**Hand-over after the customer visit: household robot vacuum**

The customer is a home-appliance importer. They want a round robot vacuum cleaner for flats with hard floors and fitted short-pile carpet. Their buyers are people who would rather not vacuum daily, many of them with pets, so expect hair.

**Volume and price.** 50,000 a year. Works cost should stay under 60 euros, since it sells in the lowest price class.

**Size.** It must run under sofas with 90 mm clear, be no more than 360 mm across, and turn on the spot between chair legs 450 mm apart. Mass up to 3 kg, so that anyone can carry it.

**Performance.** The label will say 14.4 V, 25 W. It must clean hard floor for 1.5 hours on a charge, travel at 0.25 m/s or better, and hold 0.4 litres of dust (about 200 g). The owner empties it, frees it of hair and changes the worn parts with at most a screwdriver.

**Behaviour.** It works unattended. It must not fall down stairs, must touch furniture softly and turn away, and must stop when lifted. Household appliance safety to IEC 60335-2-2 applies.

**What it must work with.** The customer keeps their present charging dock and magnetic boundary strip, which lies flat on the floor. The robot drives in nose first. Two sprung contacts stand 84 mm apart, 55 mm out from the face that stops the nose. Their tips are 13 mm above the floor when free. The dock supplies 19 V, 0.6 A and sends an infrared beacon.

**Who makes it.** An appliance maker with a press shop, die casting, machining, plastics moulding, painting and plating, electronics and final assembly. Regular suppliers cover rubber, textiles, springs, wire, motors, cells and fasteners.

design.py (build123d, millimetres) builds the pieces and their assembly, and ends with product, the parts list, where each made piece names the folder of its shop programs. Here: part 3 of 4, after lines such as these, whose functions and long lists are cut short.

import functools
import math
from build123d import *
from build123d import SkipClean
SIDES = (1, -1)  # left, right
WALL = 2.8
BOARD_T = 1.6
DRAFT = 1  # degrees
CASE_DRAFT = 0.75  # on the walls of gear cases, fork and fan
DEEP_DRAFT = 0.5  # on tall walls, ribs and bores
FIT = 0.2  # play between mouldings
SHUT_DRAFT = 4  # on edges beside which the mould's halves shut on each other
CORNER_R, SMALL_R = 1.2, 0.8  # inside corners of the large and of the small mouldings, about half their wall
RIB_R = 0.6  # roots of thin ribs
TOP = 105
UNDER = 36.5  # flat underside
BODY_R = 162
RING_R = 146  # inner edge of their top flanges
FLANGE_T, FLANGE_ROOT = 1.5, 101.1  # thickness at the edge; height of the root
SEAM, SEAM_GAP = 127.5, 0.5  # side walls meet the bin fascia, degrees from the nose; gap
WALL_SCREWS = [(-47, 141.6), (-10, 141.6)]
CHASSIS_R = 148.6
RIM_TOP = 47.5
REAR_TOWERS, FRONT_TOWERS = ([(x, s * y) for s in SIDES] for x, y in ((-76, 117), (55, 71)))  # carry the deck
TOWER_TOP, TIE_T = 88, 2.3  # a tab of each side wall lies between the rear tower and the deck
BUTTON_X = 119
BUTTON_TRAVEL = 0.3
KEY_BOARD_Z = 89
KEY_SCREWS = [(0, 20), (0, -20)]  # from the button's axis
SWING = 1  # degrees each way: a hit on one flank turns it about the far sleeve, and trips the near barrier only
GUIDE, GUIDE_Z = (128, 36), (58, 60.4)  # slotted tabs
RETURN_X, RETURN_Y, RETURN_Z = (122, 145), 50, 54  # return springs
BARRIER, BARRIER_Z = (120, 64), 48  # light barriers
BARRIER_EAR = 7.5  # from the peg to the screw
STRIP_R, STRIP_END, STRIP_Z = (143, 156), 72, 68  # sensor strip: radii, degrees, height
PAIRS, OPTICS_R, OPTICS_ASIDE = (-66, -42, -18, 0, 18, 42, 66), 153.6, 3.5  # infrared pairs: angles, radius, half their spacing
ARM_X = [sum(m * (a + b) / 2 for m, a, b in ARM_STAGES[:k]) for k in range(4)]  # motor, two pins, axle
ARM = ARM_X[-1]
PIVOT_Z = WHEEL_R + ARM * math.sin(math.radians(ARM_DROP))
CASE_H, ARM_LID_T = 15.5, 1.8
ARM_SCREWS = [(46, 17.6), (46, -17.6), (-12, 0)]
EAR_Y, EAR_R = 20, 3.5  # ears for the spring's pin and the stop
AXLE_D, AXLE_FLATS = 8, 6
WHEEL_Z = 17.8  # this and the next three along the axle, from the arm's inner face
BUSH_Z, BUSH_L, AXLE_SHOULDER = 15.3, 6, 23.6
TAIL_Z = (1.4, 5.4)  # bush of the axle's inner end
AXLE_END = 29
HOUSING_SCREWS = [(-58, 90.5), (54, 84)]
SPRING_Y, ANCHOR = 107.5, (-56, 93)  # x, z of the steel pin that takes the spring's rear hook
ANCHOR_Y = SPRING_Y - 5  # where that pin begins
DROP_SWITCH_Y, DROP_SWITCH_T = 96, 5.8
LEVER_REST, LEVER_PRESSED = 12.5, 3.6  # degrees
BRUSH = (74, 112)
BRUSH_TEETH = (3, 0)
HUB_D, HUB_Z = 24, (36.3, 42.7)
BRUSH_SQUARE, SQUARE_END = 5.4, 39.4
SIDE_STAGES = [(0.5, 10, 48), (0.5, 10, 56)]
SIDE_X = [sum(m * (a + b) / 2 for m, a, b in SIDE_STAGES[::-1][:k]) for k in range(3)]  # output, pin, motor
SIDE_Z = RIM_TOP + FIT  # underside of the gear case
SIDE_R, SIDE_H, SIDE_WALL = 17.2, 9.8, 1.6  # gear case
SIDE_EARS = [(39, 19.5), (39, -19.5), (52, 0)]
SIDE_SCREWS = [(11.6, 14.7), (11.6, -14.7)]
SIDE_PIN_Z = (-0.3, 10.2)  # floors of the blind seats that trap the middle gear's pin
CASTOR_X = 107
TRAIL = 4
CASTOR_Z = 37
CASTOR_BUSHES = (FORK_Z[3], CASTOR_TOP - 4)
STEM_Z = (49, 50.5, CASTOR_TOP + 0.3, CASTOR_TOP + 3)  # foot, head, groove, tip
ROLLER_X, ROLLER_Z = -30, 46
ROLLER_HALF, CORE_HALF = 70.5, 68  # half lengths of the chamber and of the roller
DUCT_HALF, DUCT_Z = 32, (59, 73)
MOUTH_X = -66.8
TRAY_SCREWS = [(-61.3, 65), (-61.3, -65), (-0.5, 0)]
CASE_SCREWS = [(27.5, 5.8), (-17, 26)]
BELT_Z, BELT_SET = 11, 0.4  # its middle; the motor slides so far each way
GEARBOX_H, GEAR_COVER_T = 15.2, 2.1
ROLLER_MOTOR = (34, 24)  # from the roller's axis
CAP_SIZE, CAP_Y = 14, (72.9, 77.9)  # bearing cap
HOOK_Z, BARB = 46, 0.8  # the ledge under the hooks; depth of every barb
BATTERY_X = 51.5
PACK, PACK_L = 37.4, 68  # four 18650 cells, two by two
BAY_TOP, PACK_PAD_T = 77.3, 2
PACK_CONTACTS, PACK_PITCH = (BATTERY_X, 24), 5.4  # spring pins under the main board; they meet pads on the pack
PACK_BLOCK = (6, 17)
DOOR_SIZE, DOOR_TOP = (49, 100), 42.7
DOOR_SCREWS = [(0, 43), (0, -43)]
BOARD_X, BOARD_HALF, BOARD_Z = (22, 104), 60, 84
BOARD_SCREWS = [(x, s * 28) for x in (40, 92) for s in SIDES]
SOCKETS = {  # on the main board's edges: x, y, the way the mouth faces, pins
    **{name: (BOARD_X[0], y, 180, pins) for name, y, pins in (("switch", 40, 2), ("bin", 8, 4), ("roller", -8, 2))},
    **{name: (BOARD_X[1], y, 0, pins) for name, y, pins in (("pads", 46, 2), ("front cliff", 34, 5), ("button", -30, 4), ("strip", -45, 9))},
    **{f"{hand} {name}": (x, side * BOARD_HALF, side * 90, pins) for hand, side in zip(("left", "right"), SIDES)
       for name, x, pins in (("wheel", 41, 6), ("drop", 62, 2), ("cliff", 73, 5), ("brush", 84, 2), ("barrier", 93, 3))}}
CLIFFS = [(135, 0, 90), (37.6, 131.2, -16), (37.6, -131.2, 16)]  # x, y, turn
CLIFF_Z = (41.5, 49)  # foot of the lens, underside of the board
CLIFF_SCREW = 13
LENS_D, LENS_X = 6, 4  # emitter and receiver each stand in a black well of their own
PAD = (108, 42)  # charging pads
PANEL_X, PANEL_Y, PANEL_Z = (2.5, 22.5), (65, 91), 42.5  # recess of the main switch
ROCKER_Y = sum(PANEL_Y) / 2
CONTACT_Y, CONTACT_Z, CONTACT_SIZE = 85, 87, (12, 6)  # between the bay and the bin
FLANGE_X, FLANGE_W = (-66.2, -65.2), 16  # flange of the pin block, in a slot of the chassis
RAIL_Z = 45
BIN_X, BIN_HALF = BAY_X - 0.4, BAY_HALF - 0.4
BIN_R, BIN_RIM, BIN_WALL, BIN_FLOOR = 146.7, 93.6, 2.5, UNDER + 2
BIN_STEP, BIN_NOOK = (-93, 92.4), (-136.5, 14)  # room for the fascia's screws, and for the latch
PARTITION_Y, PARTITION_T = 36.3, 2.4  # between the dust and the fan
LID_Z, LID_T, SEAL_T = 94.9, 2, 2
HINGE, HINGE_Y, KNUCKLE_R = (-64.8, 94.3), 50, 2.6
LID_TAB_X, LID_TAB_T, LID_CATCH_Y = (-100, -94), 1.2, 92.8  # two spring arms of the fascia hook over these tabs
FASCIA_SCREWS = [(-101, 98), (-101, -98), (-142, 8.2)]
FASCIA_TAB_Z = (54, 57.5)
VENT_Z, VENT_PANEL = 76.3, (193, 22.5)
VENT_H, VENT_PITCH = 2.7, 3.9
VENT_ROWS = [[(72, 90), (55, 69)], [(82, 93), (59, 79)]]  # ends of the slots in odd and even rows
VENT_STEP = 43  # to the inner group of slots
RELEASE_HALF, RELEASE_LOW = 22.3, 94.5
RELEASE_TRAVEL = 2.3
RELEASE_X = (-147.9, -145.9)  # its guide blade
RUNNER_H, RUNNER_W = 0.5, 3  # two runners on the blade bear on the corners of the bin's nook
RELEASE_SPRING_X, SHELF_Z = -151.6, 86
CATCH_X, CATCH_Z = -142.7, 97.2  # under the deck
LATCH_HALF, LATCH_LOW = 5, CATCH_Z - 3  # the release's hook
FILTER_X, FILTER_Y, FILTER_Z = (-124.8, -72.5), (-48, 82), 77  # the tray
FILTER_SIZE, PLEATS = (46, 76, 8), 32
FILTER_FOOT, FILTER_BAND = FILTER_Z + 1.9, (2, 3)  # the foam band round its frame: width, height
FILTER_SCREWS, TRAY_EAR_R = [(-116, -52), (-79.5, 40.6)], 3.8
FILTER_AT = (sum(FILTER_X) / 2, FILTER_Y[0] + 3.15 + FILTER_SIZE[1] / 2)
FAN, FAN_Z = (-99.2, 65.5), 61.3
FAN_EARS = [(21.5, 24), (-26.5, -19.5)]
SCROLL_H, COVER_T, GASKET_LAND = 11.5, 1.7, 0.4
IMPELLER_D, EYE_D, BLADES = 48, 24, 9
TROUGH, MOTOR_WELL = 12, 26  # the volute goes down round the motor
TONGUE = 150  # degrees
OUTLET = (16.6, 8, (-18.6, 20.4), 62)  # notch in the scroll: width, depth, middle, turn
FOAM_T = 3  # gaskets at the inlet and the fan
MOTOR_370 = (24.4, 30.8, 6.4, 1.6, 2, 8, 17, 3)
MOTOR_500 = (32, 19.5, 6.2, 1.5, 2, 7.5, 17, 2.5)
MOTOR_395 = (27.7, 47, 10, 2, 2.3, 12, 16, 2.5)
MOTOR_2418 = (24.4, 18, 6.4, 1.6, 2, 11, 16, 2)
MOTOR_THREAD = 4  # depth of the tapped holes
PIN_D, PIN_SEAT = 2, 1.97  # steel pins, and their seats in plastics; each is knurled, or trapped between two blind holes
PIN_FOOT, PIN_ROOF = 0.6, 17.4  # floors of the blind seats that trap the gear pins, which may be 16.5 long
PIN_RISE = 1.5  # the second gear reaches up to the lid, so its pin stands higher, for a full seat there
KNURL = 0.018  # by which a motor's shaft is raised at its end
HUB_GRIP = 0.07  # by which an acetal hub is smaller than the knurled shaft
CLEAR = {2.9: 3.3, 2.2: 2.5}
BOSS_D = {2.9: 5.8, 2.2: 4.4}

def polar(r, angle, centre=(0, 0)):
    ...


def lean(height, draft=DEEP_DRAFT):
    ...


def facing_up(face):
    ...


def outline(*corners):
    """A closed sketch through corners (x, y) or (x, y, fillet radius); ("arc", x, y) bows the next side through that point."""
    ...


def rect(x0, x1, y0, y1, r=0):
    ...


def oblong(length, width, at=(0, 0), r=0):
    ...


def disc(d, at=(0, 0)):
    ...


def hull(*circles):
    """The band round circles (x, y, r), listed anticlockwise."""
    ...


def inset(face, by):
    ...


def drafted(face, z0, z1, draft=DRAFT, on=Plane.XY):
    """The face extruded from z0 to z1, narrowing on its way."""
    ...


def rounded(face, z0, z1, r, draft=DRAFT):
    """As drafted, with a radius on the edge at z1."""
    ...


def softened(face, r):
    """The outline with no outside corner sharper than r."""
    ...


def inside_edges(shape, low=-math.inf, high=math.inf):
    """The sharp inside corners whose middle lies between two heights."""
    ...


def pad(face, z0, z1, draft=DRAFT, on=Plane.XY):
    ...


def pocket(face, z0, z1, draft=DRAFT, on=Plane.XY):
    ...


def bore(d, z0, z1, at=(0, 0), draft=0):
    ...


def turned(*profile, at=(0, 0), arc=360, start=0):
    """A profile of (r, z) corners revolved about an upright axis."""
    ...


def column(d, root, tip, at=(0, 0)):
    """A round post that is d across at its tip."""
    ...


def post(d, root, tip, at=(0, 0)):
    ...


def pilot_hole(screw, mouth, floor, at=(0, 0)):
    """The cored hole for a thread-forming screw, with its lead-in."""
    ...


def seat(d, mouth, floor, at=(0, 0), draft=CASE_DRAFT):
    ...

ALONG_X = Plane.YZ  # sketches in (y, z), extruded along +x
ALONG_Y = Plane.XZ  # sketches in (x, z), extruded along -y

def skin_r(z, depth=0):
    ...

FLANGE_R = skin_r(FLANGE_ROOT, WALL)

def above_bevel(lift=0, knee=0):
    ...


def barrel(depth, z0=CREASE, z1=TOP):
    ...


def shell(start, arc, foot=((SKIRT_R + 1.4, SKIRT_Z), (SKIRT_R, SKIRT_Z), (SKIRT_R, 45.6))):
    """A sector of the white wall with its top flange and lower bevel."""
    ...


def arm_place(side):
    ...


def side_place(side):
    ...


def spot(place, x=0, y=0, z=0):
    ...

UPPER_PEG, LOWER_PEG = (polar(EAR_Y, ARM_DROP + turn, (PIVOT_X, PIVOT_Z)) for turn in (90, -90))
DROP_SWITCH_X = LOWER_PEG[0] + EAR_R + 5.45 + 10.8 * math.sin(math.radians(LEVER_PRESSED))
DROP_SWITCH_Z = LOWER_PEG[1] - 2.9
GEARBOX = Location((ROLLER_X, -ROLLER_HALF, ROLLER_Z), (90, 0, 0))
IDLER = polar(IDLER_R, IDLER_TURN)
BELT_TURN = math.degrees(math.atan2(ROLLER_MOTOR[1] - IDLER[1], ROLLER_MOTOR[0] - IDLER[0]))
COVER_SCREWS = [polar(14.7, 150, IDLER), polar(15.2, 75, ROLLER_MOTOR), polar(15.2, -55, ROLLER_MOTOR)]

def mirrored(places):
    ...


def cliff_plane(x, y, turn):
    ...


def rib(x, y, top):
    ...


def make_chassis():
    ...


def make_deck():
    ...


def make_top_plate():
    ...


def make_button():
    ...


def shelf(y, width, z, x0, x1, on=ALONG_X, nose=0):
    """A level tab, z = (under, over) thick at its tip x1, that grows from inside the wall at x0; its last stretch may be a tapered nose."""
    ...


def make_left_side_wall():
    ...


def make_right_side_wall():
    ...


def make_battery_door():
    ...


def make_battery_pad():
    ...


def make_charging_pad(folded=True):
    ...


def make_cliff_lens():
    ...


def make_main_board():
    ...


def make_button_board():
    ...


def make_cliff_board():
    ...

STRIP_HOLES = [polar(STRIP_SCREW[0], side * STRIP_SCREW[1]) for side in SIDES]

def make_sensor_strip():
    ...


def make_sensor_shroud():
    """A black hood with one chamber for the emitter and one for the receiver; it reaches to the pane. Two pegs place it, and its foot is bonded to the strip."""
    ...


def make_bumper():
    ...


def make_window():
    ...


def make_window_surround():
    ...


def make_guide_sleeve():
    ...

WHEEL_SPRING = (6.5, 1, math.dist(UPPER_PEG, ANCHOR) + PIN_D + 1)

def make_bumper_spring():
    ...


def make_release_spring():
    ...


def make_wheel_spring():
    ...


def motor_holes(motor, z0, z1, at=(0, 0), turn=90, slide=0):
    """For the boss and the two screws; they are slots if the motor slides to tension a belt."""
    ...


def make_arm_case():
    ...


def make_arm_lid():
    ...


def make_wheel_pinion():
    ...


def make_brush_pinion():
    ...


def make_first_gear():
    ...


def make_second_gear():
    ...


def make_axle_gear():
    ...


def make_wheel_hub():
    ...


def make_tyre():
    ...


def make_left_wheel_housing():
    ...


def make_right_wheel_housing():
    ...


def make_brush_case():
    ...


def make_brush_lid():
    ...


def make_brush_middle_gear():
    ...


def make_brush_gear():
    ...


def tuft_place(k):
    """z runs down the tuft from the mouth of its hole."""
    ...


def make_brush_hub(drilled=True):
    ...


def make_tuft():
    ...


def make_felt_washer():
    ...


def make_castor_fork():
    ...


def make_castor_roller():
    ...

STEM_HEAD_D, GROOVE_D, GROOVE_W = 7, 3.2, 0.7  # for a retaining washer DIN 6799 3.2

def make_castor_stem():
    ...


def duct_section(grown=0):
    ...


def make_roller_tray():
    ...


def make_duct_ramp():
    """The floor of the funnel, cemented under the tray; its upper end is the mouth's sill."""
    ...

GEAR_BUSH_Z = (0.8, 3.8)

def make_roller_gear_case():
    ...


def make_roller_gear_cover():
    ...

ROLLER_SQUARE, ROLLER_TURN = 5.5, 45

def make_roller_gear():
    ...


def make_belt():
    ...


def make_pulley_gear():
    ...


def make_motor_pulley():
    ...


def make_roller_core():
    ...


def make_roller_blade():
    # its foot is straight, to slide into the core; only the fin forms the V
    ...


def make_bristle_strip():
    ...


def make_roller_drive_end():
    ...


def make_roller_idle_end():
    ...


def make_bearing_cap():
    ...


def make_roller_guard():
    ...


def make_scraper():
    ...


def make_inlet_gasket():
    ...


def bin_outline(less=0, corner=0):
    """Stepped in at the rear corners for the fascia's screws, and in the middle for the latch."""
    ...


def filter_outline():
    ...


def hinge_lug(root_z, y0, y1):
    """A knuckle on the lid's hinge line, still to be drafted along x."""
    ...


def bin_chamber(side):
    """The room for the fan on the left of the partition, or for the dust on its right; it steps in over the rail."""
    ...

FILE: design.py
@functools.cache
def make_bin():
    plan, rail = bin_outline(corner=CORNER_R), RAIL_Z + 0.05
    tub = drafted(rect(-170, BIN_X, -BIN_HALF + 3, BIN_HALF - 3), rail, UNDER) & above_bevel()
    inside = drafted(rect(-170, BIN_X - 2.4, -BIN_HALF + 5, BIN_HALF - 5), rail + 2, BIN_FLOOR) & above_bevel(BIN_FLOOR - UNDER)
    (stay_x, stay_y), (x, y) = FILTER_SCREWS
    posts = [*(((FAN[0] + x, FAN[1] + y), FAN_Z + SCROLL_H - 1.8) for x, y in FAN_EARS), *((at, FILTER_Z) for at in FILTER_SCREWS)]
    with BuildPart() as body:
        add(tub)
        pad(rect(-170, BIN_X, -BIN_HALF, BIN_HALF, CORNER_R), rail, rail + 2, 0)  # rides on the rails
        add(inside, mode=Mode.SUBTRACT)
        add(drafted(disc(2 * CHASSIS_R + 0.1), UNDER, RIM_TOP, DEEP_DRAFT), mode=Mode.INTERSECT)
        walls = drafted(plan, UNDER, BIN_RIM, DEEP_DRAFT) & above_bevel(1)
        add(walls - drafted(rect(-170, 0, BIN_HALF - 4, 120), UNDER, rail + 1, 0) - drafted(rect(-170, 0, -120, -BIN_HALF + 4), UNDER, rail + 1, 0))
        fillet(inside_edges(body, BIN_FLOOR, rail).filter_by(lambda edge: edge.center().X < BIN_STEP[0] + 1 and abs(edge.center().Y) < BIN_HALF - 6), CORNER_R)
        add([bin_chamber(side) for side in SIDES], mode=Mode.SUBTRACT)
        # bosses of the fan and the filter tray; one of the tray's is stayed by a rib, the other leans on the partition
        stay = rib((-math.sqrt((BIN_R - 1.5) ** 2 - stay_y ** 2), stay_x), (stay_y - 1, stay_y + 1), FILTER_Z)
        r = BOSS_D[2.9] / 2 + lean(FILTER_Z - UNDER)
        leaning = drafted(outline((x - r, PARTITION_Y), (x + r, PARTITION_Y), (x + r, y), ("arc", x, y + r), (x - r, y)), UNDER, FILTER_Z, DEEP_DRAFT)
        add([solid & above_bevel(1) for solid in (stay, leaning, *(column(BOSS_D[2.9], UNDER, top, at) for at, top in posts[:-1]))])
        fillet(inside_edges(body, BIN_FLOOR, FILTER_Z - 3).filter_by(lambda edge: abs(edge.center().Y) < BIN_STEP[1] and edge.center().X < BIN_X - BIN_WALL), RIB_R)
        add([hole for at, top in posts for hole in (pilot_hole(2.9, top, top - 10, at), drafted(disc(3.6, at), UNDER, top - 11.5, DEEP_DRAFT))], mode=Mode.SUBTRACT)
        add([drafted(disc(BOSS_D[2.9] + 0.3, at), UNDER, FASCIA_TAB_Z[0], DEEP_DRAFT) & above_bevel(1) for at in FASCIA_SCREWS])
        add([pilot_hole(2.9, FASCIA_TAB_Z[0], FASCIA_TAB_Z[0] - 10, at) for at in FASCIA_SCREWS], mode=Mode.SUBTRACT)
        pocket(rect(FILTER_X[0] - 0.15, FILTER_X[1] + 0.15, PARTITION_Y - 3, PARTITION_Y + 3), BIN_RIM, FILTER_Z)
        pocket(outline((-145, 54), (-88, 54), (-88, 94.6), (-145, 94.6)), BIN_RIM, FAN_Z - TROUGH - 0.5, DEEP_DRAFT)  # for the scroll and its exhaust
        # front wall: dirt inlet, contacts, hinge
        pocket(duct_section(), BIN_X, BIN_X - BIN_WALL - 0.1, 0, ALONG_X)
        pocket(oblong(CONTACT_SIZE[0] + 0.1, CONTACT_SIZE[1] + 0.1, (CONTACT_Y, CONTACT_Z)), BIN_X, BIN_X - BIN_WALL, 0, ALONG_X)
        for side in SIDES:
            y0, y1 = sorted((side * (HINGE_Y - 4), side * HINGE_Y))
            add(hinge_lug((BIN_RIM - 3.4, BIN_RIM), y0, y1) & drafted(rect(y0, y1, 80, 100), BIN_X - 1.5, BIN_X + 10, DRAFT, ALONG_X))
        pocket(disc(PIN_SEAT, HINGE), -60, 60, 0, ALONG_Y)
    return body.part


def lid_outline():
    return bin_outline(lean(BIN_RIM - UNDER) + 0.4)


def make_bin_lid():
    (x, z), r = HINGE, KNUCKLE_R
    knuckle = outline((BIN_X - 1.5, LID_Z), (x - r, LID_Z), (x - r + 0.05, z - r, 2.4), (x + r, z - r, 2.4), (x + r - 0.1, LID_Z + LID_T, 2.4),
                      (BIN_X - 1.5, LID_Z + LID_T))
    with BuildPart() as lid:
        pad(lid_outline(), LID_Z, LID_Z + LID_T, 0)
        for side in SIDES:
            y0, y1 = sorted((side * (HINGE_Y + 0.15), side * (HINGE_Y + 4.5)))
            add(drafted(knuckle, -y0 + 1, -y1 - 1, 0, ALONG_Y) & drafted(rect(-80, -55, y0, y1), LID_Z + LID_T, 90))
            pad(oblong(1.5, 50, (FILTER_AT[0] + side * (FILTER_SIZE[0] / 2 - 1.7), FILTER_AT[1])), LID_Z, FILTER_FOOT + FILTER_SIZE[2] + FIT)  # backs the filter
            pad(rect(*LID_TAB_X, side * (LID_CATCH_Y - 3), side * (LID_CATCH_Y - FIT)), LID_Z, LID_Z + LID_TAB_T, 0)
        pocket(disc(PIN_D + FIT, HINGE), -60, 60, 0, ALONG_Y)
    return lid.part


def seal_section():
    """Covers the bin's rim, its partition and the rim of the filter tray."""
    plenum = inset(filter_outline(), 2.5)
    return lid_outline() - plenum - outline((BIN_X - 5, FILTER_Y[0] - 3, 3), (-130, FILTER_Y[0] - 3, 3), (-122, -68, 20), (-108, -87, 3), (BIN_X - 5, -87, 3))


def make_lid_seal():
    with BuildPart() as seal:
        pad(seal_section(), 0, SEAL_T, 0)
    return seal.part


def flap_section():
    return rect(-DUCT_HALF - 2, DUCT_HALF + 2, DUCT_Z[0] - 2, DUCT_Z[1] + 3.6, 1.5)


def make_inlet_flap():
    with BuildPart() as flap:
        pad(flap_section(), 0, 0.6, 0)
    return flap.part


def over_tray_ear(low):
    """The room above the tray's ear, which widens toward the rim."""
    x, half = FILTER_SCREWS[0][0], lambda z: 4.3 + lean(z - FILTER_Z, SHUT_DRAFT)
    return drafted(outline((x - half(low), low), (x + half(low), low), (x + half(TOP), TOP), (x - half(TOP), TOP)), -FILTER_Y[0] - 1, 100, 0, ALONG_Y)


def make_filter_tray():
    plan, floor = filter_outline(), FILTER_Z + 1.6
    with BuildPart() as tray:
        pad(plan, BIN_RIM, FILTER_Z)
        pad(hull((*FILTER_SCREWS[0], TRAY_EAR_R), (FILTER_SCREWS[0][0], FILTER_Y[0] + 1, 4.2)), FILTER_Z, floor, 0)
        add(drafted(rect(*FILTER_X, FILTER_Y[0] - 0.2, FILTER_Y[0] + 1), FILTER_Z, BIN_RIM, DEEP_DRAFT) & over_tray_ear(FILTER_Z))  # this strip is drawn the other way
        pocket(inset(plan, 1.5), BIN_RIM, floor)
        pad(oblong(FILTER_X[1] - FILTER_X[0] - 2, 1.4, (FILTER_AT[0], FILTER_AT[1] + FILTER_SIZE[1] / 2 + 2.05)), floor, floor + 5)
        fillet(inside_edges(tray, floor, floor + 4).filter_by(lambda edge: edge.center().Y > FILTER_Y[0] + 1), SMALL_R)
        with BuildSketch(Plane.XY.offset(FILTER_Z)), Locations(FILTER_AT), GridLocations(14.4, 14.6, 3, 5):  # grille under the mesh
            RectangleRounded(12.8, 13, SMALL_R)
        extrude(amount=floor - FILTER_Z, mode=Mode.SUBTRACT)
        for at in FILTER_SCREWS:
            bore(CLEAR[2.9], FILTER_Z, floor, at)
        for way in (1, -1):  # astride the partition
            pad(oblong(30, 1.2, (FILTER_AT[0], PARTITION_Y + way * 1.6)), FILTER_Z, FILTER_Z - 2)
        pad(disc(EYE_D + 6.6, FAN), floor, floor + 1, 0)  # backs the fan's gasket
        bore(EYE_D, FILTER_Z, floor + 1, FAN)
    return tray.part


def mesh_section():
    return oblong(*FILTER_SIZE[:2], r=2)


def make_mesh_screen():
    with BuildPart() as mesh:
        pad(mesh_section(), 0, 0.3, 0)
    return mesh.part


def make_hepa_filter():
    length, width, high = FILTER_SIZE
    pleats = [(-width / 2 + 1.5 + k * (width - 3) / (2 * PLEATS), 0.1 + (high - 1.4) * (k % 2)) for k in range(2 * PLEATS + 1)]
    with BuildPart() as hepa:
        pad(oblong(length, width, r=2) - oblong(length - 4, width - 4), 0, high, 0)
        pad(outline(*pleats, *((y, z + 1.2) for y, z in pleats[::-1])), -length / 2 + 1, length / 2 - 1, 0, ALONG_X)
        pad(oblong(12, 1.2, (0, 1 - width / 2)), high, high + 5, 0)  # pull tab
    return hepa.part


def make_filter_seal():
    """Squeezed by a third between the filter's frame and the tray, it seals the filter and grips it."""
    (length, width, _), (wide, high) = FILTER_SIZE, FILTER_BAND
    with BuildPart() as seal:
        pad(oblong(length + 2 * wide, width + 2 * wide, r=2 + wide / 2) - mesh_section(), 0, high, 0)
    return seal.part


def scroll_outline(less=0):
    """A volute that opens anticlockwise from its tongue to the outlet at the rear left."""
    r = lambda angle: polar(IMPELLER_D / 2 + 2.8 + (angle - TONGUE) / 230 - less, angle)
    top = r(450)[1]
    return outline((*r(TONGUE), 2), ("arc", *r(210)), r(270), ("arc", *r(360)), (0, top), (-14 + 0.6 * less, top - 0.3))


def scroll_ears(z0, z1):
    for x, y in FAN_EARS:
        pad(hull((x, y, 3.6), (x * 0.72, y * 0.72, 4.5)), z0, z1, 0)
        bore(CLEAR[2.9], z0, z1, (x, y))


def outlet_section():
    width, depth, middle, turn = OUTLET
    return Location(middle, turn) * oblong(width, depth)


def make_fan_scroll():
    floor = 1.6 - TROUGH
    with BuildPart() as scroll:
        pad(scroll_outline(), SCROLL_H, -TROUGH, DEEP_DRAFT)
        scroll_ears(SCROLL_H - 1.8, SCROLL_H)
        pocket(softened(scroll_outline(1.6), 2), SCROLL_H, floor, DEEP_DRAFT)
        pad(disc(MOTOR_WELL + 3.4), floor, 1.8, CASE_DRAFT)
        pad(rect(MOTOR_WELL / 2, IMPELLER_D / 2 + 1.6, -0.7, 0.7).rotate(Axis.Z, TONGUE + 4), floor, 1.8)  # parts the volute's end from its start
        fillet(inside_edges(scroll, floor, floor) + inside_edges(scroll, floor + 1, 0).sort_by_distance((0, 0, 0))[:2], SMALL_R)
        add(rounded(disc(MOTOR_WELL), -TROUGH, 0, SMALL_R, CASE_DRAFT), mode=Mode.SUBTRACT)
        pocket(outlet_section(), SCROLL_H, floor + 0.1, 4)
        motor_holes(MOTOR_2418, 0, 1.8)
    return scroll.part


def make_fan_cover():
    top = SCROLL_H + COVER_T
    with BuildPart() as cover:
        pad(scroll_outline(), SCROLL_H, top, 0)
        scroll_ears(SCROLL_H, top)
        pad(disc(EYE_D + 8), top, top + GASKET_LAND, 0)
        add(turned((0, SCROLL_H), (EYE_D / 2, SCROLL_H), (EYE_D / 2, top - 0.4), (EYE_D / 2 + 0.5, top + GASKET_LAND), (0, top + GASKET_LAND)), mode=Mode.SUBTRACT)
    return cover.part


def make_impeller():
    r, reach = IMPELLER_D / 2, MOTOR_2418[5]
    blade = outline(polar(10.5, 0), ("arc", *polar(17, -24)), polar(r - 0.1, -42), polar(r - 0.1, -46), ("arc", *polar(17, -29.6)), polar(10.5, -8.6))
    with BuildPart() as impeller:
        add(turned((0, 4), (r, 4), (r, 5.2), (6, 5.2), (3, 7), (2.4, reach + 1.4), (0, reach + 1.4)))
        with PolarLocations(0, BLADES):
            add(drafted(blade, 5.2, SCROLL_H - 0.6, CASE_DRAFT))
        seat(MOTOR_2418[4] - HUB_GRIP, 4, reach)  # blind: pressed home on the shaft's end, it stands midway between screws and cover
    return impeller.part


def make_fan_gasket():
    with BuildPart() as gasket:
        pad(disc(EYE_D + 7) - disc(EYE_D + 1), 0, FOAM_T, 0)
    return gasket.part


@functools.cache
def make_bin_fascia():
    start = SEAM + math.degrees(SEAM_GAP / 2 / BODY_R)
    through = lambda face: drafted(face, -BODY_R - 0.5, -122, DEEP_DRAFT, ALONG_X)
    outer, inner = ([through(oblong(y1 - y0, VENT_H + 0.3, ((y0 + y1) / 2 - shift, VENT_Z + (2 - row) * VENT_PITCH), 1.3))
                     for row in range(5) for y0, y1 in VENT_ROWS[row % 2]] for shift in (0, VENT_STEP))
    with SkipClean(), BuildPart() as fascia:
        add(shell(start, 360 - 2 * start))
        for x, y in FASCIA_SCREWS:
            add(shelf(y, 6.8, (FASCIA_TAB_Z[0] + 0.04, FASCIA_TAB_Z[1] - 0.04), max(x - 39, -BODY_R), x + 3.8))
            bore(CLEAR[2.9], FASCIA_TAB_Z[0] - 0.3, FASCIA_TAB_Z[1] + 0.3, (x, y))
        # notch, spring seat and guides of the release
        pocket(rect(-RELEASE_HALF - 0.4, RELEASE_HALF + 0.4, RELEASE_LOW - RELEASE_TRAVEL - 0.16, TOP + 5, 3), -140, -BODY_R - 1, DEEP_DRAFT, ALONG_X)
        add(shelf(0, 9, (SHELF_Z - 1.6, SHELF_Z - 0.03), -BODY_R, RELEASE_X[0] - 0.4))
        for side in SIDES:
            add(shelf(side * 4.2, 1.4, (SHELF_Z - 6, SHELF_Z + 5), -BODY_R, RELEASE_X[0] - 0.15))
            add(shelf(side * (RELEASE_HALF + 4.6), 1.4, (SHELF_Z - 6, BIN_RIM - 1), -BODY_R, -144.05))  # butts on the bin's wall
        for side in SIDES:  # spring arms that latch the lid
            y, z = LID_CATCH_Y, LID_Z + LID_TAB_T + 0.1
            arm = outline((y, 89.5), (y + 1.2, 89.5), (y + 1.2, z + 1.8), (y + 0.1, z + 1.8), (y - FIT - BARB, z + 0.5), (y - FIT - BARB, z), (y, z))
            arm = inset(arm if side > 0 else facing_up(arm.mirror(Plane.YZ)), -lean(LID_TAB_X[1] + 130))
            add(drafted(arm, -130, LID_TAB_X[1], DEEP_DRAFT, ALONG_X) & barrel(WALL / 2))
        # vent panel: open before the fan, blind elsewhere
        add((barrel(WALL / 2) - barrel(WALL + 0.9)) & through(oblong(VENT_PANEL[0] + 3, VENT_PANEL[1] + 3, (0, VENT_Z), 5)))
        add(through(oblong(*VENT_PANEL, (0, VENT_Z), 4)) - barrel(0.4), mode=Mode.SUBTRACT)
        blind_outer, blind_inner = ((Compound(slots) - barrel(2)).solids() for slots in (outer, inner))
        add([*outer, *blind_inner, *(slot.mirror(Plane.XZ) for slot in blind_outer + blind_inner)], mode=Mode.SUBTRACT)
    return fascia.part


def over_latch():
    """The room above the release's hook, which widens toward the cap."""
    return drafted(rect(-150, CATCH_X + 5.3, -LATCH_HALF - 0.9, LATCH_HALF + 0.9), TOP, LATCH_LOW, SHUT_DRAFT)


def make_bin_release():
    (x0, x1), ear = RELEASE_X, RELEASE_HALF + 3.4
    ear_top = TOP - FLANGE_T - (math.hypot(x0, ear) - RING_R) * (TOP - FLANGE_T - FLANGE_ROOT) / (FLANGE_R - RING_R)
    cap = turned((RING_R, TOP), (skin_r(TOP), TOP, 0.8), ("arc", skin_r(100), 100), (skin_r(RELEASE_LOW), RELEASE_LOW), (skin_r(RELEASE_LOW, 2), RELEASE_LOW),
                 (skin_r(TOP - 1.8, 2), TOP - 1.8, RIB_R), (RING_R, TOP - 1.8), arc=30, start=165)
    with BuildPart() as release:
        add(cap & drafted(outline((-RELEASE_HALF, TOP + 1), (0.15 - RELEASE_HALF, RELEASE_LOW + 0.02, 2.8), (RELEASE_HALF - 0.15, RELEASE_LOW + 0.02, 2.8),
                                  (RELEASE_HALF, TOP + 1)), -170, -130, 0, ALONG_X))
        pad(rect(x0, x1, -RELEASE_HALF + 0.05, RELEASE_HALF - 0.05), TOP - 1, SHELF_Z - 4, DEEP_DRAFT)
        fillet(inside_edges(release).sort_by(Axis.X)[0], RIB_R)
        pad(rect(x0 + 0.02, x1 - 0.02, -ear, ear), ear_top, SHELF_Z - 3.9, DEEP_DRAFT)  # its ears stop under the fascia's flange
        for side in SIDES:
            pad(rect(x1 - 0.5, x1 + RUNNER_H, side * (BIN_NOOK[1] - 0.5), side * (BIN_NOOK[1] - 0.5 + RUNNER_W)), TOP - 1, SHELF_Z - 4, DEEP_DRAFT)
        post(3.6, TOP - 1.8, TOP - 8, (RELEASE_SPRING_X, 0))
        latch = outline((x1 - 1, LATCH_LOW), (CATCH_X + 4.4, LATCH_LOW), (CATCH_X + 4.4, CATCH_Z - 1), (CATCH_X + 0.9, CATCH_Z + 1.6),
                        (CATCH_X, CATCH_Z + 1.6), (CATCH_X, CATCH_Z - 0.4), (x1 - 1, CATCH_Z - 0.4))
        add(drafted(latch, -7, 7, 0, ALONG_Y) & drafted(rect(-150, -130, -LATCH_HALF, LATCH_HALF), LATCH_LOW, TOP))
        add(drafted(rect(x1 - 1, x1 + lean(TOP - 1 - LATCH_LOW), -8, 8), LATCH_LOW, TOP - 1, DEEP_DRAFT) & over_latch())  # this strip is drawn the other way
    return release.part


# ---------------------------------------------------------------- bought parts

def pan_screw(d, length, head_d, head_h, point):
    with BuildPart() as screw:
        add(turned((0, head_h), (head_d * 0.32, head_h), (head_d / 2, head_h * 0.55), (head_d / 2, 0), (d / 2, 0), (d / 2, point[0] - length),
                   (point[1] / 2, -length), (0, -length)))
        for size in ((0.9 * d, 0.22 * d), (0.22 * d, 0.9 * d)):  # cross recess
            pocket(oblong(*size), head_h, 0.4 * head_h, 0)
    return screw.part


def tapping_screw(d, length):
    return pan_screw(d, length, 1.9 * d, 0.83 * d, (0.8 * d, 0.2 * d))


def machine_screw(d, length):
    return pan_screw(d, length, *{2: (4, 1.6), 2.5: (5, 2.1), 3: (5.6, 2.4)}[d], (0.12 * d, 0.76 * d))


def dowel(d, length):
    r = d / 2
    with BuildPart() as pin:
        add(turned((0, 0), (r - 0.2, 0), (r, 0.2), (r, length - 0.2), (r - 0.2, length), (0, length)))
    return pin.part


def bush(inner, outer, length):
    with BuildPart() as sleeve:
        add(turned((inner / 2, 0), (outer / 2 - 0.3, 0), (outer / 2, 0.3), (outer / 2, length - 0.3), (outer / 2 - 0.3, length), (inner / 2, length)))
    return sleeve.part


def make_castor_clip():
    with BuildPart() as clip:
        pad(disc(7) - disc(GROOVE_D) - rect(0, 4, -1.35, 1.35), 0, 0.6, 0)
    return clip.part


def motor_can(motor, encoder=False):
    d, length, boss_d, boss_h, shaft, _, spacing, thread = motor
    with BuildPart() as can:
        add(turned((0, boss_h), (boss_d / 2, boss_h), (boss_d / 2, 0), (d / 2, 0, 0.9), (d / 2, 3 - length), (d / 2 - 0.4, 3 - length), (d / 2 - 0.4, -length),
                   (3.2, -length), (3.2, -length - 1.5), (0, -length - 1.5)))
        for side in SIDES:
            bore(thread, 0, -MOTOR_THREAD, (0, side * spacing / 2))
            pad(oblong(2.4, 0.4, (0, side * d * 0.36)), -length, -length - 3.5, 0)  # terminals
        if encoder:
            pad(disc(d - 1), -length - 1.5, -length - 2.7, 0)
            pad(oblong(3, 4, (9, 0)), -length - 2.7, -length - 6.5, 0)  # Hall sensor
            pad(oblong(3.5, 10, (-8.6, 0)), -length - 2.7, -length - 7.5, 0)  # socket
        bore(shaft + 0.04, boss_h, -length - 8 if encoder else -length + 2)
    return can.part


def motor_shaft(motor, encoder=False):
    length, d, reach = motor[1], motor[4], motor[5]
    with BuildPart() as shaft:
        pad(disc(d), motor[3] + 0.4, -length - 6.5 if encoder else -length + 2.2, 0)
        pad(disc(d + KNURL), motor[3] + 0.4, reach, 0)
        chamfer(shaft.edges().group_by(Axis.Z)[-1], 0.2)
        if encoder:
            pad(disc(12), -length - 3.5, -length - 6.5, 0)  # magnet disc
    return shaft.part


def make_battery_pack():
    """Four 18650 cells, two by two, in a sleeve, with three contact pads on top toward one end."""
    with BuildPart() as pack:
        pad(oblong(PACK, PACK, r=9.3), -PACK_L / 2, PACK_L / 2, 0, ALONG_Y)
        for k in (-1, 0, 1):
            pad(oblong(8, 4.4, (0, PACK_CONTACTS[1] + k * PACK_PITCH)), PACK / 2, PACK / 2 + 0.1, 0)
    return pack.part


def make_battery_contacts():
    """It hangs under the board; the pins are drawn pressed in by 1.2 of their 2.5."""
    with BuildPart() as block:
        pad(oblong(*PACK_BLOCK), BOARD_Z, BAY_TOP, 0)
        for k in (-1, 0, 1):
            pad(disc(2, (0, k * PACK_PITCH)), BAY_TOP, UNDER + 2.1 + PACK, 0)
            pad(disc(1.5, (0, k * PACK_PITCH)), BOARD_Z, BOARD_Z + BOARD_T + 1, 0)
    return block.part


def make_microswitch():
    with BuildPart() as switch:
        pad(rect(-6.4, 6.4, -1.5, 5), 0, DROP_SWITCH_T, 0)
        chamfer(switch.edges().filter_by(Axis.Z), 0.4)
        for x in (-3.25, 3.25):
            bore(2, 0, DROP_SWITCH_T, (x, 0))
        bore(1.3, 1.2, 4.6, (-5.4, 5.3))
        for x in (-5.08, 0, 5.08):
            pad(rect(x - 0.25, x + 0.25, -5, -1.5), 2.3, 3.5, 0)
    return switch.part


def make_microswitch_lever():
    with BuildPart() as lever:
        pad(disc(1.2), 1.3, 4.5, 0)
        pad(rect(0, 10.8, -0.15, 0.15), 1.3, 4.5, 0)
    return lever.part


def make_light_barrier():
    with BuildPart() as barrier:
        pad(oblong(6, 14), 0, 10.5, 0)
        pocket(oblong(6, 5), 10.5, 3.5, 0)
        pad(hull((-BARRIER_EAR, 0, 3), (-2, 0, 3)), 0, 1.6, 0)
        bore(CLEAR[2.2], 0, 1.6, (-BARRIER_EAR, 0))
        bore(2.1, 0, 1.8)
    return barrier.part


def make_key_switch():
    with BuildPart() as switch:
        pad(oblong(6, 6), 0, 3.5, 0)
        bore(3.6, 3.5, 2 - BUTTON_TRAVEL)
    return switch.part


def make_key_plunger():
    with BuildPart() as plunger:
        pad(disc(3.5), 2, 5, 0)
    return plunger.part


def make_rocker_switch():
    with BuildPart() as switch:
        pad(oblong(21, 15), 0, 2, 0)
        pad(oblong(19, 12.7), 0, -11, 0)
        pad(outline((-8.3, 2), (8.3, 2), (8.3, 5.1), (-8.3, 3)), -5, 5, 0, ALONG_Y)
        for x in (-3.5, 3.5):
            pad(oblong(0.8, 4.8, (x, 0)), -11, -17.1, 0)
    return switch.part


def contact_block(depth, pin_d, pin_l, flange, flange_at):
    with BuildPart() as block:
        pad(oblong(*CONTACT_SIZE), 0, depth, 0)
        pad(oblong(FLANGE_W, CONTACT_SIZE[1]), flange_at, flange_at + flange, 0)
        with GridLocations(2.54, 1, 4, 1):
            add(drafted(disc(pin_d), 0, -pin_l, 0))
            add(drafted(disc(0.8), depth, depth + 2, 0))
    return block.part


# ---------------------------------------------------------------- assembly

FLIP = Rot(180, 0, 0)
ARMS = [arm_place(side) for side in SIDES]
DRIVES = [side_place(side) for side in SIDES]
BRUSHES = [drive * Rot(0, 0, teeth * 360 / SIDE_STAGES[1][2]) for drive, teeth in zip(DRIVES, BRUSH_TEETH)]
BRUSH_MOTORS = [drive * Pos(SIDE_X[2], 0, SIDE_H + SIDE_WALL) * FLIP for drive in DRIVES]
DROP_SWITCHES = [Location((DROP_SWITCH_X, DROP_SWITCH_Y, DROP_SWITCH_Z), (0, 0, 90)),
                 Pos(DROP_SWITCH_X, -DROP_SWITCH_Y, DROP_SWITCH_Z + DROP_SWITCH_T) * FLIP * Rot(0, 0, 90)]
ROLLER = Location((ROLLER_X, 0, ROLLER_Z), (90, 0, 0))
ROLLER_MOTOR_PLACE = GEARBOX * Pos(*ROLLER_MOTOR) * Rot(0, 0, BELT_TURN)
FAN_PLACE = Pos(*FAN, FAN_Z)
CLIFF_PLACES = [cliff_plane(*cliff).location for cliff in CLIFFS]
PANEL_MIDDLE = sum(PANEL_X) / 2
KEY = Pos(BUTTON_X, 0, KEY_BOARD_Z + BOARD_T)
CONTACT_X = BIN_X - lean(CONTACT_Z - UNDER) + 0.7  # where the pins meet the pads; they are pressed in by 1.5 of their 2.5
PIN_OUT = 1
FLAP = Plane((BIN_X - BIN_WALL - lean(UNDER), 0, 0), (0, -1, 0), (-1, 0, lean(1))).location


def between(start, end):
    """z runs from start to end, and x points down."""
    way = (Vector(end) - Vector(start)).normalized()
    return Plane(start, Vector(0, 1, 0).cross(way), way).location


def motor_screws(place, motor, wall):
    return [place * Pos(0, side * motor[6] / 2, wall) for side in SIDES]


SPRING_TURN = math.degrees(math.atan2(UPPER_PEG[1] - ANCHOR[1], UPPER_PEG[0] - ANCHOR[0]))
HOOKS = [polar(way * (PIN_D + WHEEL_SPRING[1]) / 2, SPRING_TURN, peg) for peg, way in ((ANCHOR, -1), (UPPER_PEG, 1))]
SPRING_ENDS = [[(x, side * SPRING_Y, z) for x, z in HOOKS] for side in SIDES]
SWING_BACK = round(GUIDE[1] * math.radians(SWING), 2)
RETURN_ENDS = [[(x, side * RETURN_Y, RETURN_Z) for x in RETURN_X] for side in SIDES]

if __name__ == "__main__":
    screw, long_screw, small_screw = tapping_screw(2.9, 9.5), tapping_screw(2.9, 13), tapping_screw(2.2, 6.5)
    m2, m25, m3 = machine_screw(2, 4), machine_screw(2.5, 5), machine_screw(3, 5)
    pin, short_pin = dowel(PIN_D, 16), dowel(PIN_D, 10)

    def at(places, piece):
        return [place * piece for place in places]

    def on(places, z, turn=Rot()):
        return [Pos(x, y, z) * turn for x, y in places]

    assembly = Compound(children=[
        make_chassis(),  # Chassis-1
        make_deck(),  # Deck-1
        make_top_plate(),  # Top plate-1
        make_left_side_wall(),  # Left side wall-1
        make_right_side_wall(),  # Right side wall-1
        Pos(BUTTON_X, 0) * make_button(),  # Button-1
        Pos(BUTTON_X, 0, KEY_BOARD_Z) * make_button_board(),  # Button board-1
        KEY * make_key_switch(),  # Key switch-1
        KEY * make_key_plunger(),  # Key plunger-1
        *at(on([(BUTTON_X + x, y) for x, y in KEY_SCREWS], KEY_BOARD_Z, FLIP), small_screw),  # Button board screw
        *at(on(FRONT_TOWERS, TOWER_TOP - WALL, FLIP), screw),  # Deck screw
        *at(on(REAR_TOWERS, TOWER_TOP - WALL, FLIP), long_screw),  # Rear deck screw
        *at(on(mirrored(WALL_SCREWS), RIM_TOP, FLIP), long_screw),  # Side wall screw

        make_bumper(),  # Bumper-1
        make_window(),  # Window-1
        make_window_surround(),  # Window surround-1
        Pos(0, 0, STRIP_Z) * make_sensor_strip(),  # Sensor strip-1

        *at([Location((0, 0, STRIP_Z + BOARD_T), (0, 0, angle)) for angle in PAIRS], make_sensor_shroud()),  # Sensor shroud
        *at(on(STRIP_HOLES, STRIP_Z + BOARD_T), small_screw),  # Sensor strip screw
        *at(on(mirrored([GUIDE]), GUIDE_Z[0] - 2.4), make_guide_sleeve()),  # Guide sleeve
        *at(on(mirrored([GUIDE]), GUIDE_Z[0] - 3.9, FLIP), long_screw),  # Guide screw
        *at([between(*ends) for ends in RETURN_ENDS], make_bumper_spring()),  # Bumper spring
        *at(on(mirrored([BARRIER]), BARRIER_Z), make_light_barrier()),  # Light barrier
        *at(on(mirrored([(BARRIER[0] - BARRIER_EAR, BARRIER[1])]), BARRIER_Z + 1.6), small_screw),  # Light barrier screw

        *at(ARMS, make_arm_case()),  # Arm case
        *at(ARMS, make_arm_lid()),  # Arm lid
        *at([arm * Pos(x, y, CASE_H + ARM_LID_T) for arm in ARMS for x, y in ARM_SCREWS], small_screw),  # Arm lid screw
        *at(ARMS, motor_can(MOTOR_370, True)),  # Wheel motor
        *at(ARMS, motor_shaft(MOTOR_370, True)),  # Wheel motor shaft
        *at([place for arm in ARMS for place in motor_screws(arm, MOTOR_370, 1.8)], m3),  # Wheel motor screw
        *at([arm * Pos(0, 0, MOTOR_370[5]) * FLIP for arm in ARMS], make_wheel_pinion()),  # Wheel pinion
        *at([arm * Pos(x, 0, PIN_FOOT + rise) for arm in ARMS for x, rise in zip(ARM_X[1:3], (0, PIN_RISE))], pin),  # Arm pin
        *at([arm * Pos(0, side * EAR_Y, PIN_FOOT) for arm, side in zip(ARMS, SIDES)], pin),  # Spring pin
        *at([arm * Pos(ARM_X[1], 0) for arm in ARMS], make_first_gear()),  # First gear
        *at([arm * Pos(ARM_X[2], 0) for arm in ARMS], make_second_gear()),  # Second gear
        *at([arm * Pos(ARM, 0) for arm in ARMS], make_axle_gear()),  # Axle gear
        *at([arm * Pos(ARM, 0, BUSH_Z) for arm in ARMS], bush(AXLE_D, 12, BUSH_L)),  # Axle bush
        *at([arm * Pos(ARM, 0, TAIL_Z[0]) for arm in ARMS], bush(6, 9, 4)),  # Tail bush
        *at([arm * Pos(ARM, 0, WHEEL_Z) for arm in ARMS], make_wheel_hub()),  # Wheel hub
        *at([arm * Pos(ARM, 0, WHEEL_Z) for arm in ARMS], make_tyre()),  # Tyre
        *at([arm * Pos(ARM, 0, AXLE_END + 2) for arm in ARMS], screw),  # Wheel screw
        make_left_wheel_housing(),  # Left wheel housing-1
        make_right_wheel_housing(),  # Right wheel housing-1
        *at(on(mirrored(HOUSING_SCREWS), PIVOT_Z + WALL), screw),  # Housing screw
        *at([Location((ANCHOR[0], side * ANCHOR_Y, ANCHOR[1]), (-90 * side, 0, 0)) for side in SIDES], short_pin),  # Anchor pin
        *at([between(*ends) for ends in SPRING_ENDS], make_wheel_spring()),  # Wheel spring
        *at(DROP_SWITCHES, make_microswitch()),  # Drop switch
        *at([place * Location((-5.4, 5.3, 0), (0, 0, LEVER_PRESSED)) for place in DROP_SWITCHES], make_microswitch_lever()),  # Drop switch lever

        *at(DRIVES, make_brush_case()),  # Brush case
        *at(DRIVES, make_brush_lid()),  # Brush lid
        *at([drive * Pos(x, y, SIDE_H + SIDE_WALL) for drive in DRIVES for x, y in SIDE_SCREWS], small_screw),  # Brush lid screw
        *at([drive * Pos(x, y, SIDE_H) for drive in DRIVES for x, y in SIDE_EARS], screw),  # Brush case screw
        *at(BRUSH_MOTORS, motor_can(MOTOR_500)),  # Brush motor
        *at(BRUSH_MOTORS, motor_shaft(MOTOR_500)),  # Brush motor shaft
        *at([place for motor in BRUSH_MOTORS for place in motor_screws(motor, MOTOR_500, SIDE_WALL)], m25),  # Brush motor screw
        *at([drive * Pos(SIDE_X[2], 0, SIDE_H + SIDE_WALL - MOTOR_500[5]) for drive in DRIVES], make_brush_pinion()),  # Brush pinion
        *at([drive * Pos(SIDE_X[1], 0, SIDE_PIN_Z[0]) for drive in DRIVES], short_pin),  # Brush pin
        *at([drive * Pos(SIDE_X[1], 0) for drive in DRIVES], make_brush_middle_gear()),  # Brush middle gear
        *at(BRUSHES, make_brush_gear()),  # Brush gear
        *at(on(mirrored([BRUSH]), HUB_Z[1]), make_felt_washer()),  # Felt washer
        *at([brush * Pos(0, 0, -SIDE_Z) for brush in BRUSHES], make_brush_hub()),  # Brush hub
        *at([brush * Pos(0, 0, -SIDE_Z) * tuft_place(k) for brush in BRUSHES for k in range(3)], make_tuft()),  # Tuft
        *at(on(mirrored([BRUSH]), SQUARE_END - 1.2, FLIP), small_screw),  # Brush screw

        Pos(CASTOR_X, 0) * make_castor_fork(),  # Castor fork-1
        Pos(CASTOR_X, 0) * make_castor_stem(),  # Castor stem-1
        *at([Pos(CASTOR_X, 0, z) for z in CASTOR_BUSHES], bush(4, 8, 4)),  # Castor bush
        Pos(CASTOR_X, 0, STEM_Z[2]) * make_castor_clip(),  # Castor clip-1
        Location((CASTOR_X - TRAIL, 0, CASTOR_Z), (90, 0, 0)) * make_castor_roller(),  # Castor roller-1
        Location((CASTOR_X - TRAIL, 15, CASTOR_Z), (90, 0, 0)) * dowel(PIN_D, 30),  # Castor axle-1

        make_roller_tray(),  # Roller tray-1
        make_duct_ramp(),  # Duct ramp-1
        *at(on(TRAY_SCREWS, ROLLER_Z + WALL), screw),  # Tray screw
        Pos(MOUTH_X - FOAM_T, 0) * ALONG_X.location * make_inlet_gasket(),  # Inlet gasket-1
        GEARBOX * make_roller_gear_case(),  # Roller gear case-1
        *at([GEARBOX * Pos(x, y, -2.27) * FLIP for x, y in CASE_SCREWS], screw),  # Gear case screw
        GEARBOX * make_roller_gear_cover(),  # Roller gear cover-1
        *at([GEARBOX * Pos(x, y, GEARBOX_H + GEAR_COVER_T) for x, y in COVER_SCREWS], small_screw),  # Gear cover screw
        ROLLER_MOTOR_PLACE * motor_can(MOTOR_395),  # Roller motor-1
        ROLLER_MOTOR_PLACE * motor_shaft(MOTOR_395),  # Roller motor shaft-1
        *at(motor_screws(ROLLER_MOTOR_PLACE, MOTOR_395, 2), m25),  # Roller motor screw
        GEARBOX * Pos(*ROLLER_MOTOR) * make_motor_pulley(),  # Motor pulley-1
        GEARBOX * Location((*IDLER, BELT_Z), (0, 0, BELT_TURN)) * make_belt(),  # Belt-1
        GEARBOX * Pos(*IDLER, PIN_FOOT) * pin,  # Pulley pin-1
        GEARBOX * Pos(*IDLER) * make_pulley_gear(),  # Pulley gear-1
        GEARBOX * make_roller_gear(),  # Roller gear-1
        GEARBOX * Pos(0, 0, GEAR_BUSH_Z[0]) * bush(10, 13, 3),  # Roller gear bush-1
        GEARBOX * Pos(0, 0, GEARBOX_H) * bush(4, 8, 4),  # Cover bush-1
        ROLLER * Rot(0, 0, ROLLER_TURN) * make_roller_core(),  # Roller core-1
        *at([ROLLER * Rot(0, 0, ROLLER_TURN + turn) for turn in (0, 180)], make_roller_blade()),  # Roller blade
        *at([ROLLER * Rot(0, 0, ROLLER_TURN + turn) for turn in (90, 270)], make_bristle_strip()),  # Bristle strip
        ROLLER * Location((0, 0, CORE_HALF), (0, 0, ROLLER_TURN)) * make_roller_drive_end(),  # Roller drive end-1
        ROLLER * Location((0, 0, -CORE_HALF), (180, 0, ROLLER_TURN)) * make_roller_idle_end(),  # Roller idle end-1
        ROLLER * Pos(0, 0, -CAP_Y[0] - 3.7) * dowel(3, 10),  # Roller pin-1
        ROLLER * Pos(0, 0, -CAP_Y[0]) * FLIP * make_bearing_cap(),  # Bearing cap-1
        ROLLER * Pos(0, 0, -CAP_Y[0]) * FLIP * bush(3, 6, 4),  # Cap bush-1
        make_roller_guard(),  # Roller guard-1
        ALONG_Y.location * make_scraper(),  # Scraper-1

        Pos(BATTERY_X, 0, UNDER + 2 + PACK / 2) * make_battery_pack(),  # Battery pack-1
        Pos(BATTERY_X, 0, BAY_TOP - PACK_PAD_T) * make_battery_pad(),  # Battery pad-1
        Pos(BATTERY_X, 0, UNDER) * make_battery_door(),  # Battery door-1
        *at(on([(BATTERY_X + x, y) for x, y in DOOR_SCREWS], DOOR_TOP - 2.2, FLIP), screw),  # Door screw
        Pos(0, 0, BOARD_Z) * make_main_board(),  # Main board-1
        Pos(*PACK_CONTACTS) * make_battery_contacts(),  # Battery contacts-1
        *at(on(BOARD_SCREWS, BOARD_Z + BOARD_T), small_screw),  # Main board screw
        *at([place * Pos(way * LENS_X, 0, CLIFF_Z[0]) for place in CLIFF_PLACES for way in (1, -1)], make_cliff_lens()),  # Cliff lens
        *at([place * Pos(0, 0, CLIFF_Z[1]) for place in CLIFF_PLACES], make_cliff_board()),  # Cliff sensor board
        *at([place * Pos(CLIFF_SCREW, 0, CLIFF_Z[1] + BOARD_T) for place in CLIFF_PLACES], small_screw),  # Cliff sensor screw
        *at(on(mirrored([PAD]), UNDER), make_charging_pad()),  # Charging pad
        Location((PANEL_MIDDLE, ROCKER_Y, PANEL_Z), (180, 0, 90)) * make_rocker_switch(),  # Main switch-1
        Pos(CONTACT_X + PIN_OUT, CONTACT_Y, CONTACT_Z) * ALONG_X.location * contact_block(4, 1, PIN_OUT, 1, FLANGE_X[0] - CONTACT_X - PIN_OUT),  # Bay contacts-1

        make_bin(),  # Bin-1
        make_bin_fascia(),  # Bin fascia-1
        *at(on(FASCIA_SCREWS, FASCIA_TAB_Z[1]), long_screw),  # Fascia screw
        make_bin_release(),  # Bin release-1
        Pos(RELEASE_SPRING_X, 0, SHELF_Z) * make_release_spring(),  # Release spring-1
        make_bin_lid(),  # Bin lid-1
        Pos(0, 0, LID_Z - SEAL_T) * make_lid_seal(),  # Lid seal-1
        *at([Location((HINGE[0], side * HINGE_Y + 5, HINGE[1]), (90, 0, 0)) for side in SIDES], short_pin),  # Hinge pin
        FLAP * make_inlet_flap(),  # Inlet flap-1
        make_filter_tray(),  # Filter tray-1
        *at(on(FILTER_SCREWS, FILTER_Z + 1.6), screw),  # Filter tray screw
        Pos(*FILTER_AT, FILTER_Z + 1.6) * make_mesh_screen(),  # Mesh screen-1
        Pos(*FILTER_AT, FILTER_FOOT) * make_hepa_filter(),  # HEPA filter-1
        Pos(*FILTER_AT, FILTER_FOOT + 1) * make_filter_seal(),  # Filter seal-1
        FAN_PLACE * make_fan_scroll(),  # Fan scroll-1
        FAN_PLACE * make_fan_cover(),  # Fan cover-1
        FAN_PLACE * make_impeller(),  # Impeller-1
        FAN_PLACE * motor_can(MOTOR_2418),  # Fan motor-1
        FAN_PLACE * motor_shaft(MOTOR_2418),  # Fan motor shaft-1
        *at(motor_screws(FAN_PLACE, MOTOR_2418, 1.8), m2),  # Fan motor screw
        *at([FAN_PLACE * Pos(x, y, SCROLL_H + COVER_T) for x, y in FAN_EARS], screw),  # Fan screw
        FAN_PLACE * Pos(0, 0, SCROLL_H + COVER_T + GASKET_LAND) * make_fan_gasket(),  # Fan gasket-1
        Pos(CONTACT_X - 0.1, CONTACT_Y, CONTACT_Z) * Rot(0, 0, 180) * ALONG_X.location * contact_block(3, 1.8, 0.1, 0.6, 0),  # Bin contacts-1
    ])

    BLACK, WHITE, ORANGE, GREY, NATURAL = "#161616 plastic", "#f1f0f2 plastic", "#f9a51a plastic", "dark grey plastic", "#e9e6da plastic"
    POM, RUBBER = "acetal (POM)", "black rubber"
    X, Y, Z = Vector(1, 0, 0), Vector(0, 1, 0), Vector(0, 0, 1)
    HANDS = list(zip((1, 2), ("left", "right"), SIDES))  # copy number, name, side

    def made(material, finish, *names, **words):
        return {name: {"folder": name.lower().replace(" ", "_"), "material": material, "finish": finish, **words} for name in names}

    def bought(what, *names, **words):
        return {name: {"bought": what, **words} for name in names}

    def motor(name, what, sizes, grams):
        holes = [{"male": False, "d": sizes[7], "pitch": {2: 0.4, 2.5: 0.45, 3: 0.5}[sizes[7]], "from": [0, side * sizes[6] / 2, 0],
                  "to": [0, side * sizes[6] / 2, -MOTOR_THREAD]} for side in SIDES]
        return {**bought(what, name, material="steel", finish="zinc steel", grams=grams, threads=holes),
                **bought(what, name + " shaft", material="steel", finish="steel", grams=round(0.0062 * sizes[4] ** 2 * (sizes[1] + sizes[5]), 1))}

    def bronze(name, size, grams):
        return bought("sintered bronze bush " + size, name, material="sintered bronze SINT-A50, oil-soaked", finish="bronze", grams=grams)

    def copies(name, count, n=1):
        """The nth set of so many copies."""
        return [f"{name}-{count * (n - 1) + k + 1}" for k in range(count)]

    def each(n, *names):
        return [f"{name}-{n}" for name in names]

    def put(what, way=None, travel=30, **words):
        return {"put": [what] if isinstance(what, str) else what, **({"from": way, "travel": travel} if way is not None else {}), **words}

    def group(name, *steps):
        return {"group": name, "steps": list(steps)}

    def hinge(name, base, place, axis, **words):
        return {"name": name, "type": "hinge", "on": base, "moves": name, "at": place, "axis": axis, **words}

    def slide(name, base, place, axis, travel, **words):
        return {"name": name, "type": "slide", "on": base, "moves": name, "at": place, "axis": axis, "range": [-travel, 0], **words}

    def geared(follows, drive, stage, wheels):
        return {"follows": follows, "drive": drive, "ratio": -stage[2] / stage[1], "between": wheels}

    def heading(place):
        return Vector(spot(place, z=1)) - place.position

    def cleaning(turns):
        """The side brushes sweep inward, and the roller throws the dirt back over the scraper."""
        return {"left side brush": -360 * turns, "right side brush": 360 * turns, "roller": 720 * turns, "fan": 1440 * turns, "castor roller": 780 * turns}

    def arm_steps(n, hand, side):
        out = Y * side
        return group(hand + " arm", put(f"Arm case-{n}"), put(each(n, "Wheel motor", "Wheel motor shaft"), -out), put(copies("Wheel motor screw", 2, n), out),
                     put(f"Wheel pinion-{n}", out),
                     put(copies("Arm pin", 2, n) + each(n, "Spring pin", "Tail bush"), out),
                     *(put(copy, out, 40) for copy in each(n, "First gear", "Second gear", "Axle gear")),
                     group(hand + " arm lid", put(f"Arm lid-{n}"), put(f"Axle bush-{n}", -out)), put(f"@{hand} arm lid", out, 40),
                     put(copies("Arm lid screw", 3, n), out),
                     group(hand + " wheel", put(f"Wheel hub-{n}"), put(f"Tyre-{n}", out)), put(f"@{hand} wheel", out), put(f"Wheel screw-{n}", out))

    def housing_steps(n, hand, side):
        return group(hand + " housing", put(f"{hand.title()} wheel housing-1"), put(f"Anchor pin-{n}", -Y * side))

    def drive_steps(n, hand):
        return group(hand + " brush drive", put(f"Brush case-{n}"), *(put(copy, Z) for copy in each(n, "Brush pin", "Brush gear", "Brush middle gear")),
                     group(hand + " brush motor", put(f"Brush lid-{n}"), put(each(n, "Brush motor", "Brush motor shaft"), Z),
                           put(copies("Brush motor screw", 2, n), -Z), put(f"Brush pinion-{n}", -Z)),
                     put(f"@{hand} brush motor", Z), put(copies("Brush lid screw", 2, n), Z, 35))

    def brush_steps(n, hand):
        return group(hand + " brush", put(f"Brush hub-{n}"), *(put(tuft, heading(BRUSHES[n - 1] * tuft_place(k)), 10)
                for k, tuft in enumerate(copies("Tuft", 3, n))))

    def lead(d, finish, way, ends=("frame", "frame")):
        """A cable from a terminal through corners, each rounded, to a socket; ends are the bodies of its first and its other points."""
        points = [Vector(p) for p in way]
        runs = [(b - a).normalized() for a, b in zip(points, points[1:])]
        through = [[ends[0], points[0], runs[0]]]
        for corner, before, after in zip(points[1:], runs, runs[1:]):
            back = 3.4 * d * math.tan(math.radians(before.get_angle(after) / 2))
            through += [[ends[1], corner - before * back, before], [ends[1], corner + after * back, after]]
        return {"d": d, "finish": finish, "through": through + [[ends[1], points[-1], runs[-1]]]}

    def flat(way, across, ends):
        return [lead(1.2, "light grey plastic", [Vector(p) + polar(side * 0.6, across) for p in way], ends) for side in SIDES]

    def plugged(name, aside=0, out=10):
        """The last corner before a socket of the main board, and its mouth."""
        x, y, facing, _ = SOCKETS[name]
        return [(*polar(r, facing, polar(aside, facing + 90, (x, y))), BOARD_Z + BOARD_T + 2.6) for r in (out, -2)]

    def ribbon(name, *way, start="frame", out=10):
        return flat([*way, *plugged(name, out=out)], SOCKETS[name][2] + 90, (start, "frame"))

    def wires(name, *ways, out=10):
        """Single wires, side by side in one keyed plug."""
        return [lead(1.4, COLOURS[k], [*way, *plugged(name, (k - (len(ways) - 1) / 2) * 2.2, out + 1.5 * k)]) for k, way in enumerate(ways)]

    def rising(point, z):
        return [point, (*point[:2], z)]

    def terminals(place, sizes, out=0):
        return [spot(place, 0, side * sizes[0] * 0.36, -sizes[1] - 3.5 - out) for side in SIDES]

    COLOURS = ("red plastic", "black plastic", "yellow plastic")
    PLUG_Z = BOARD_Z + BOARD_T + 2.6
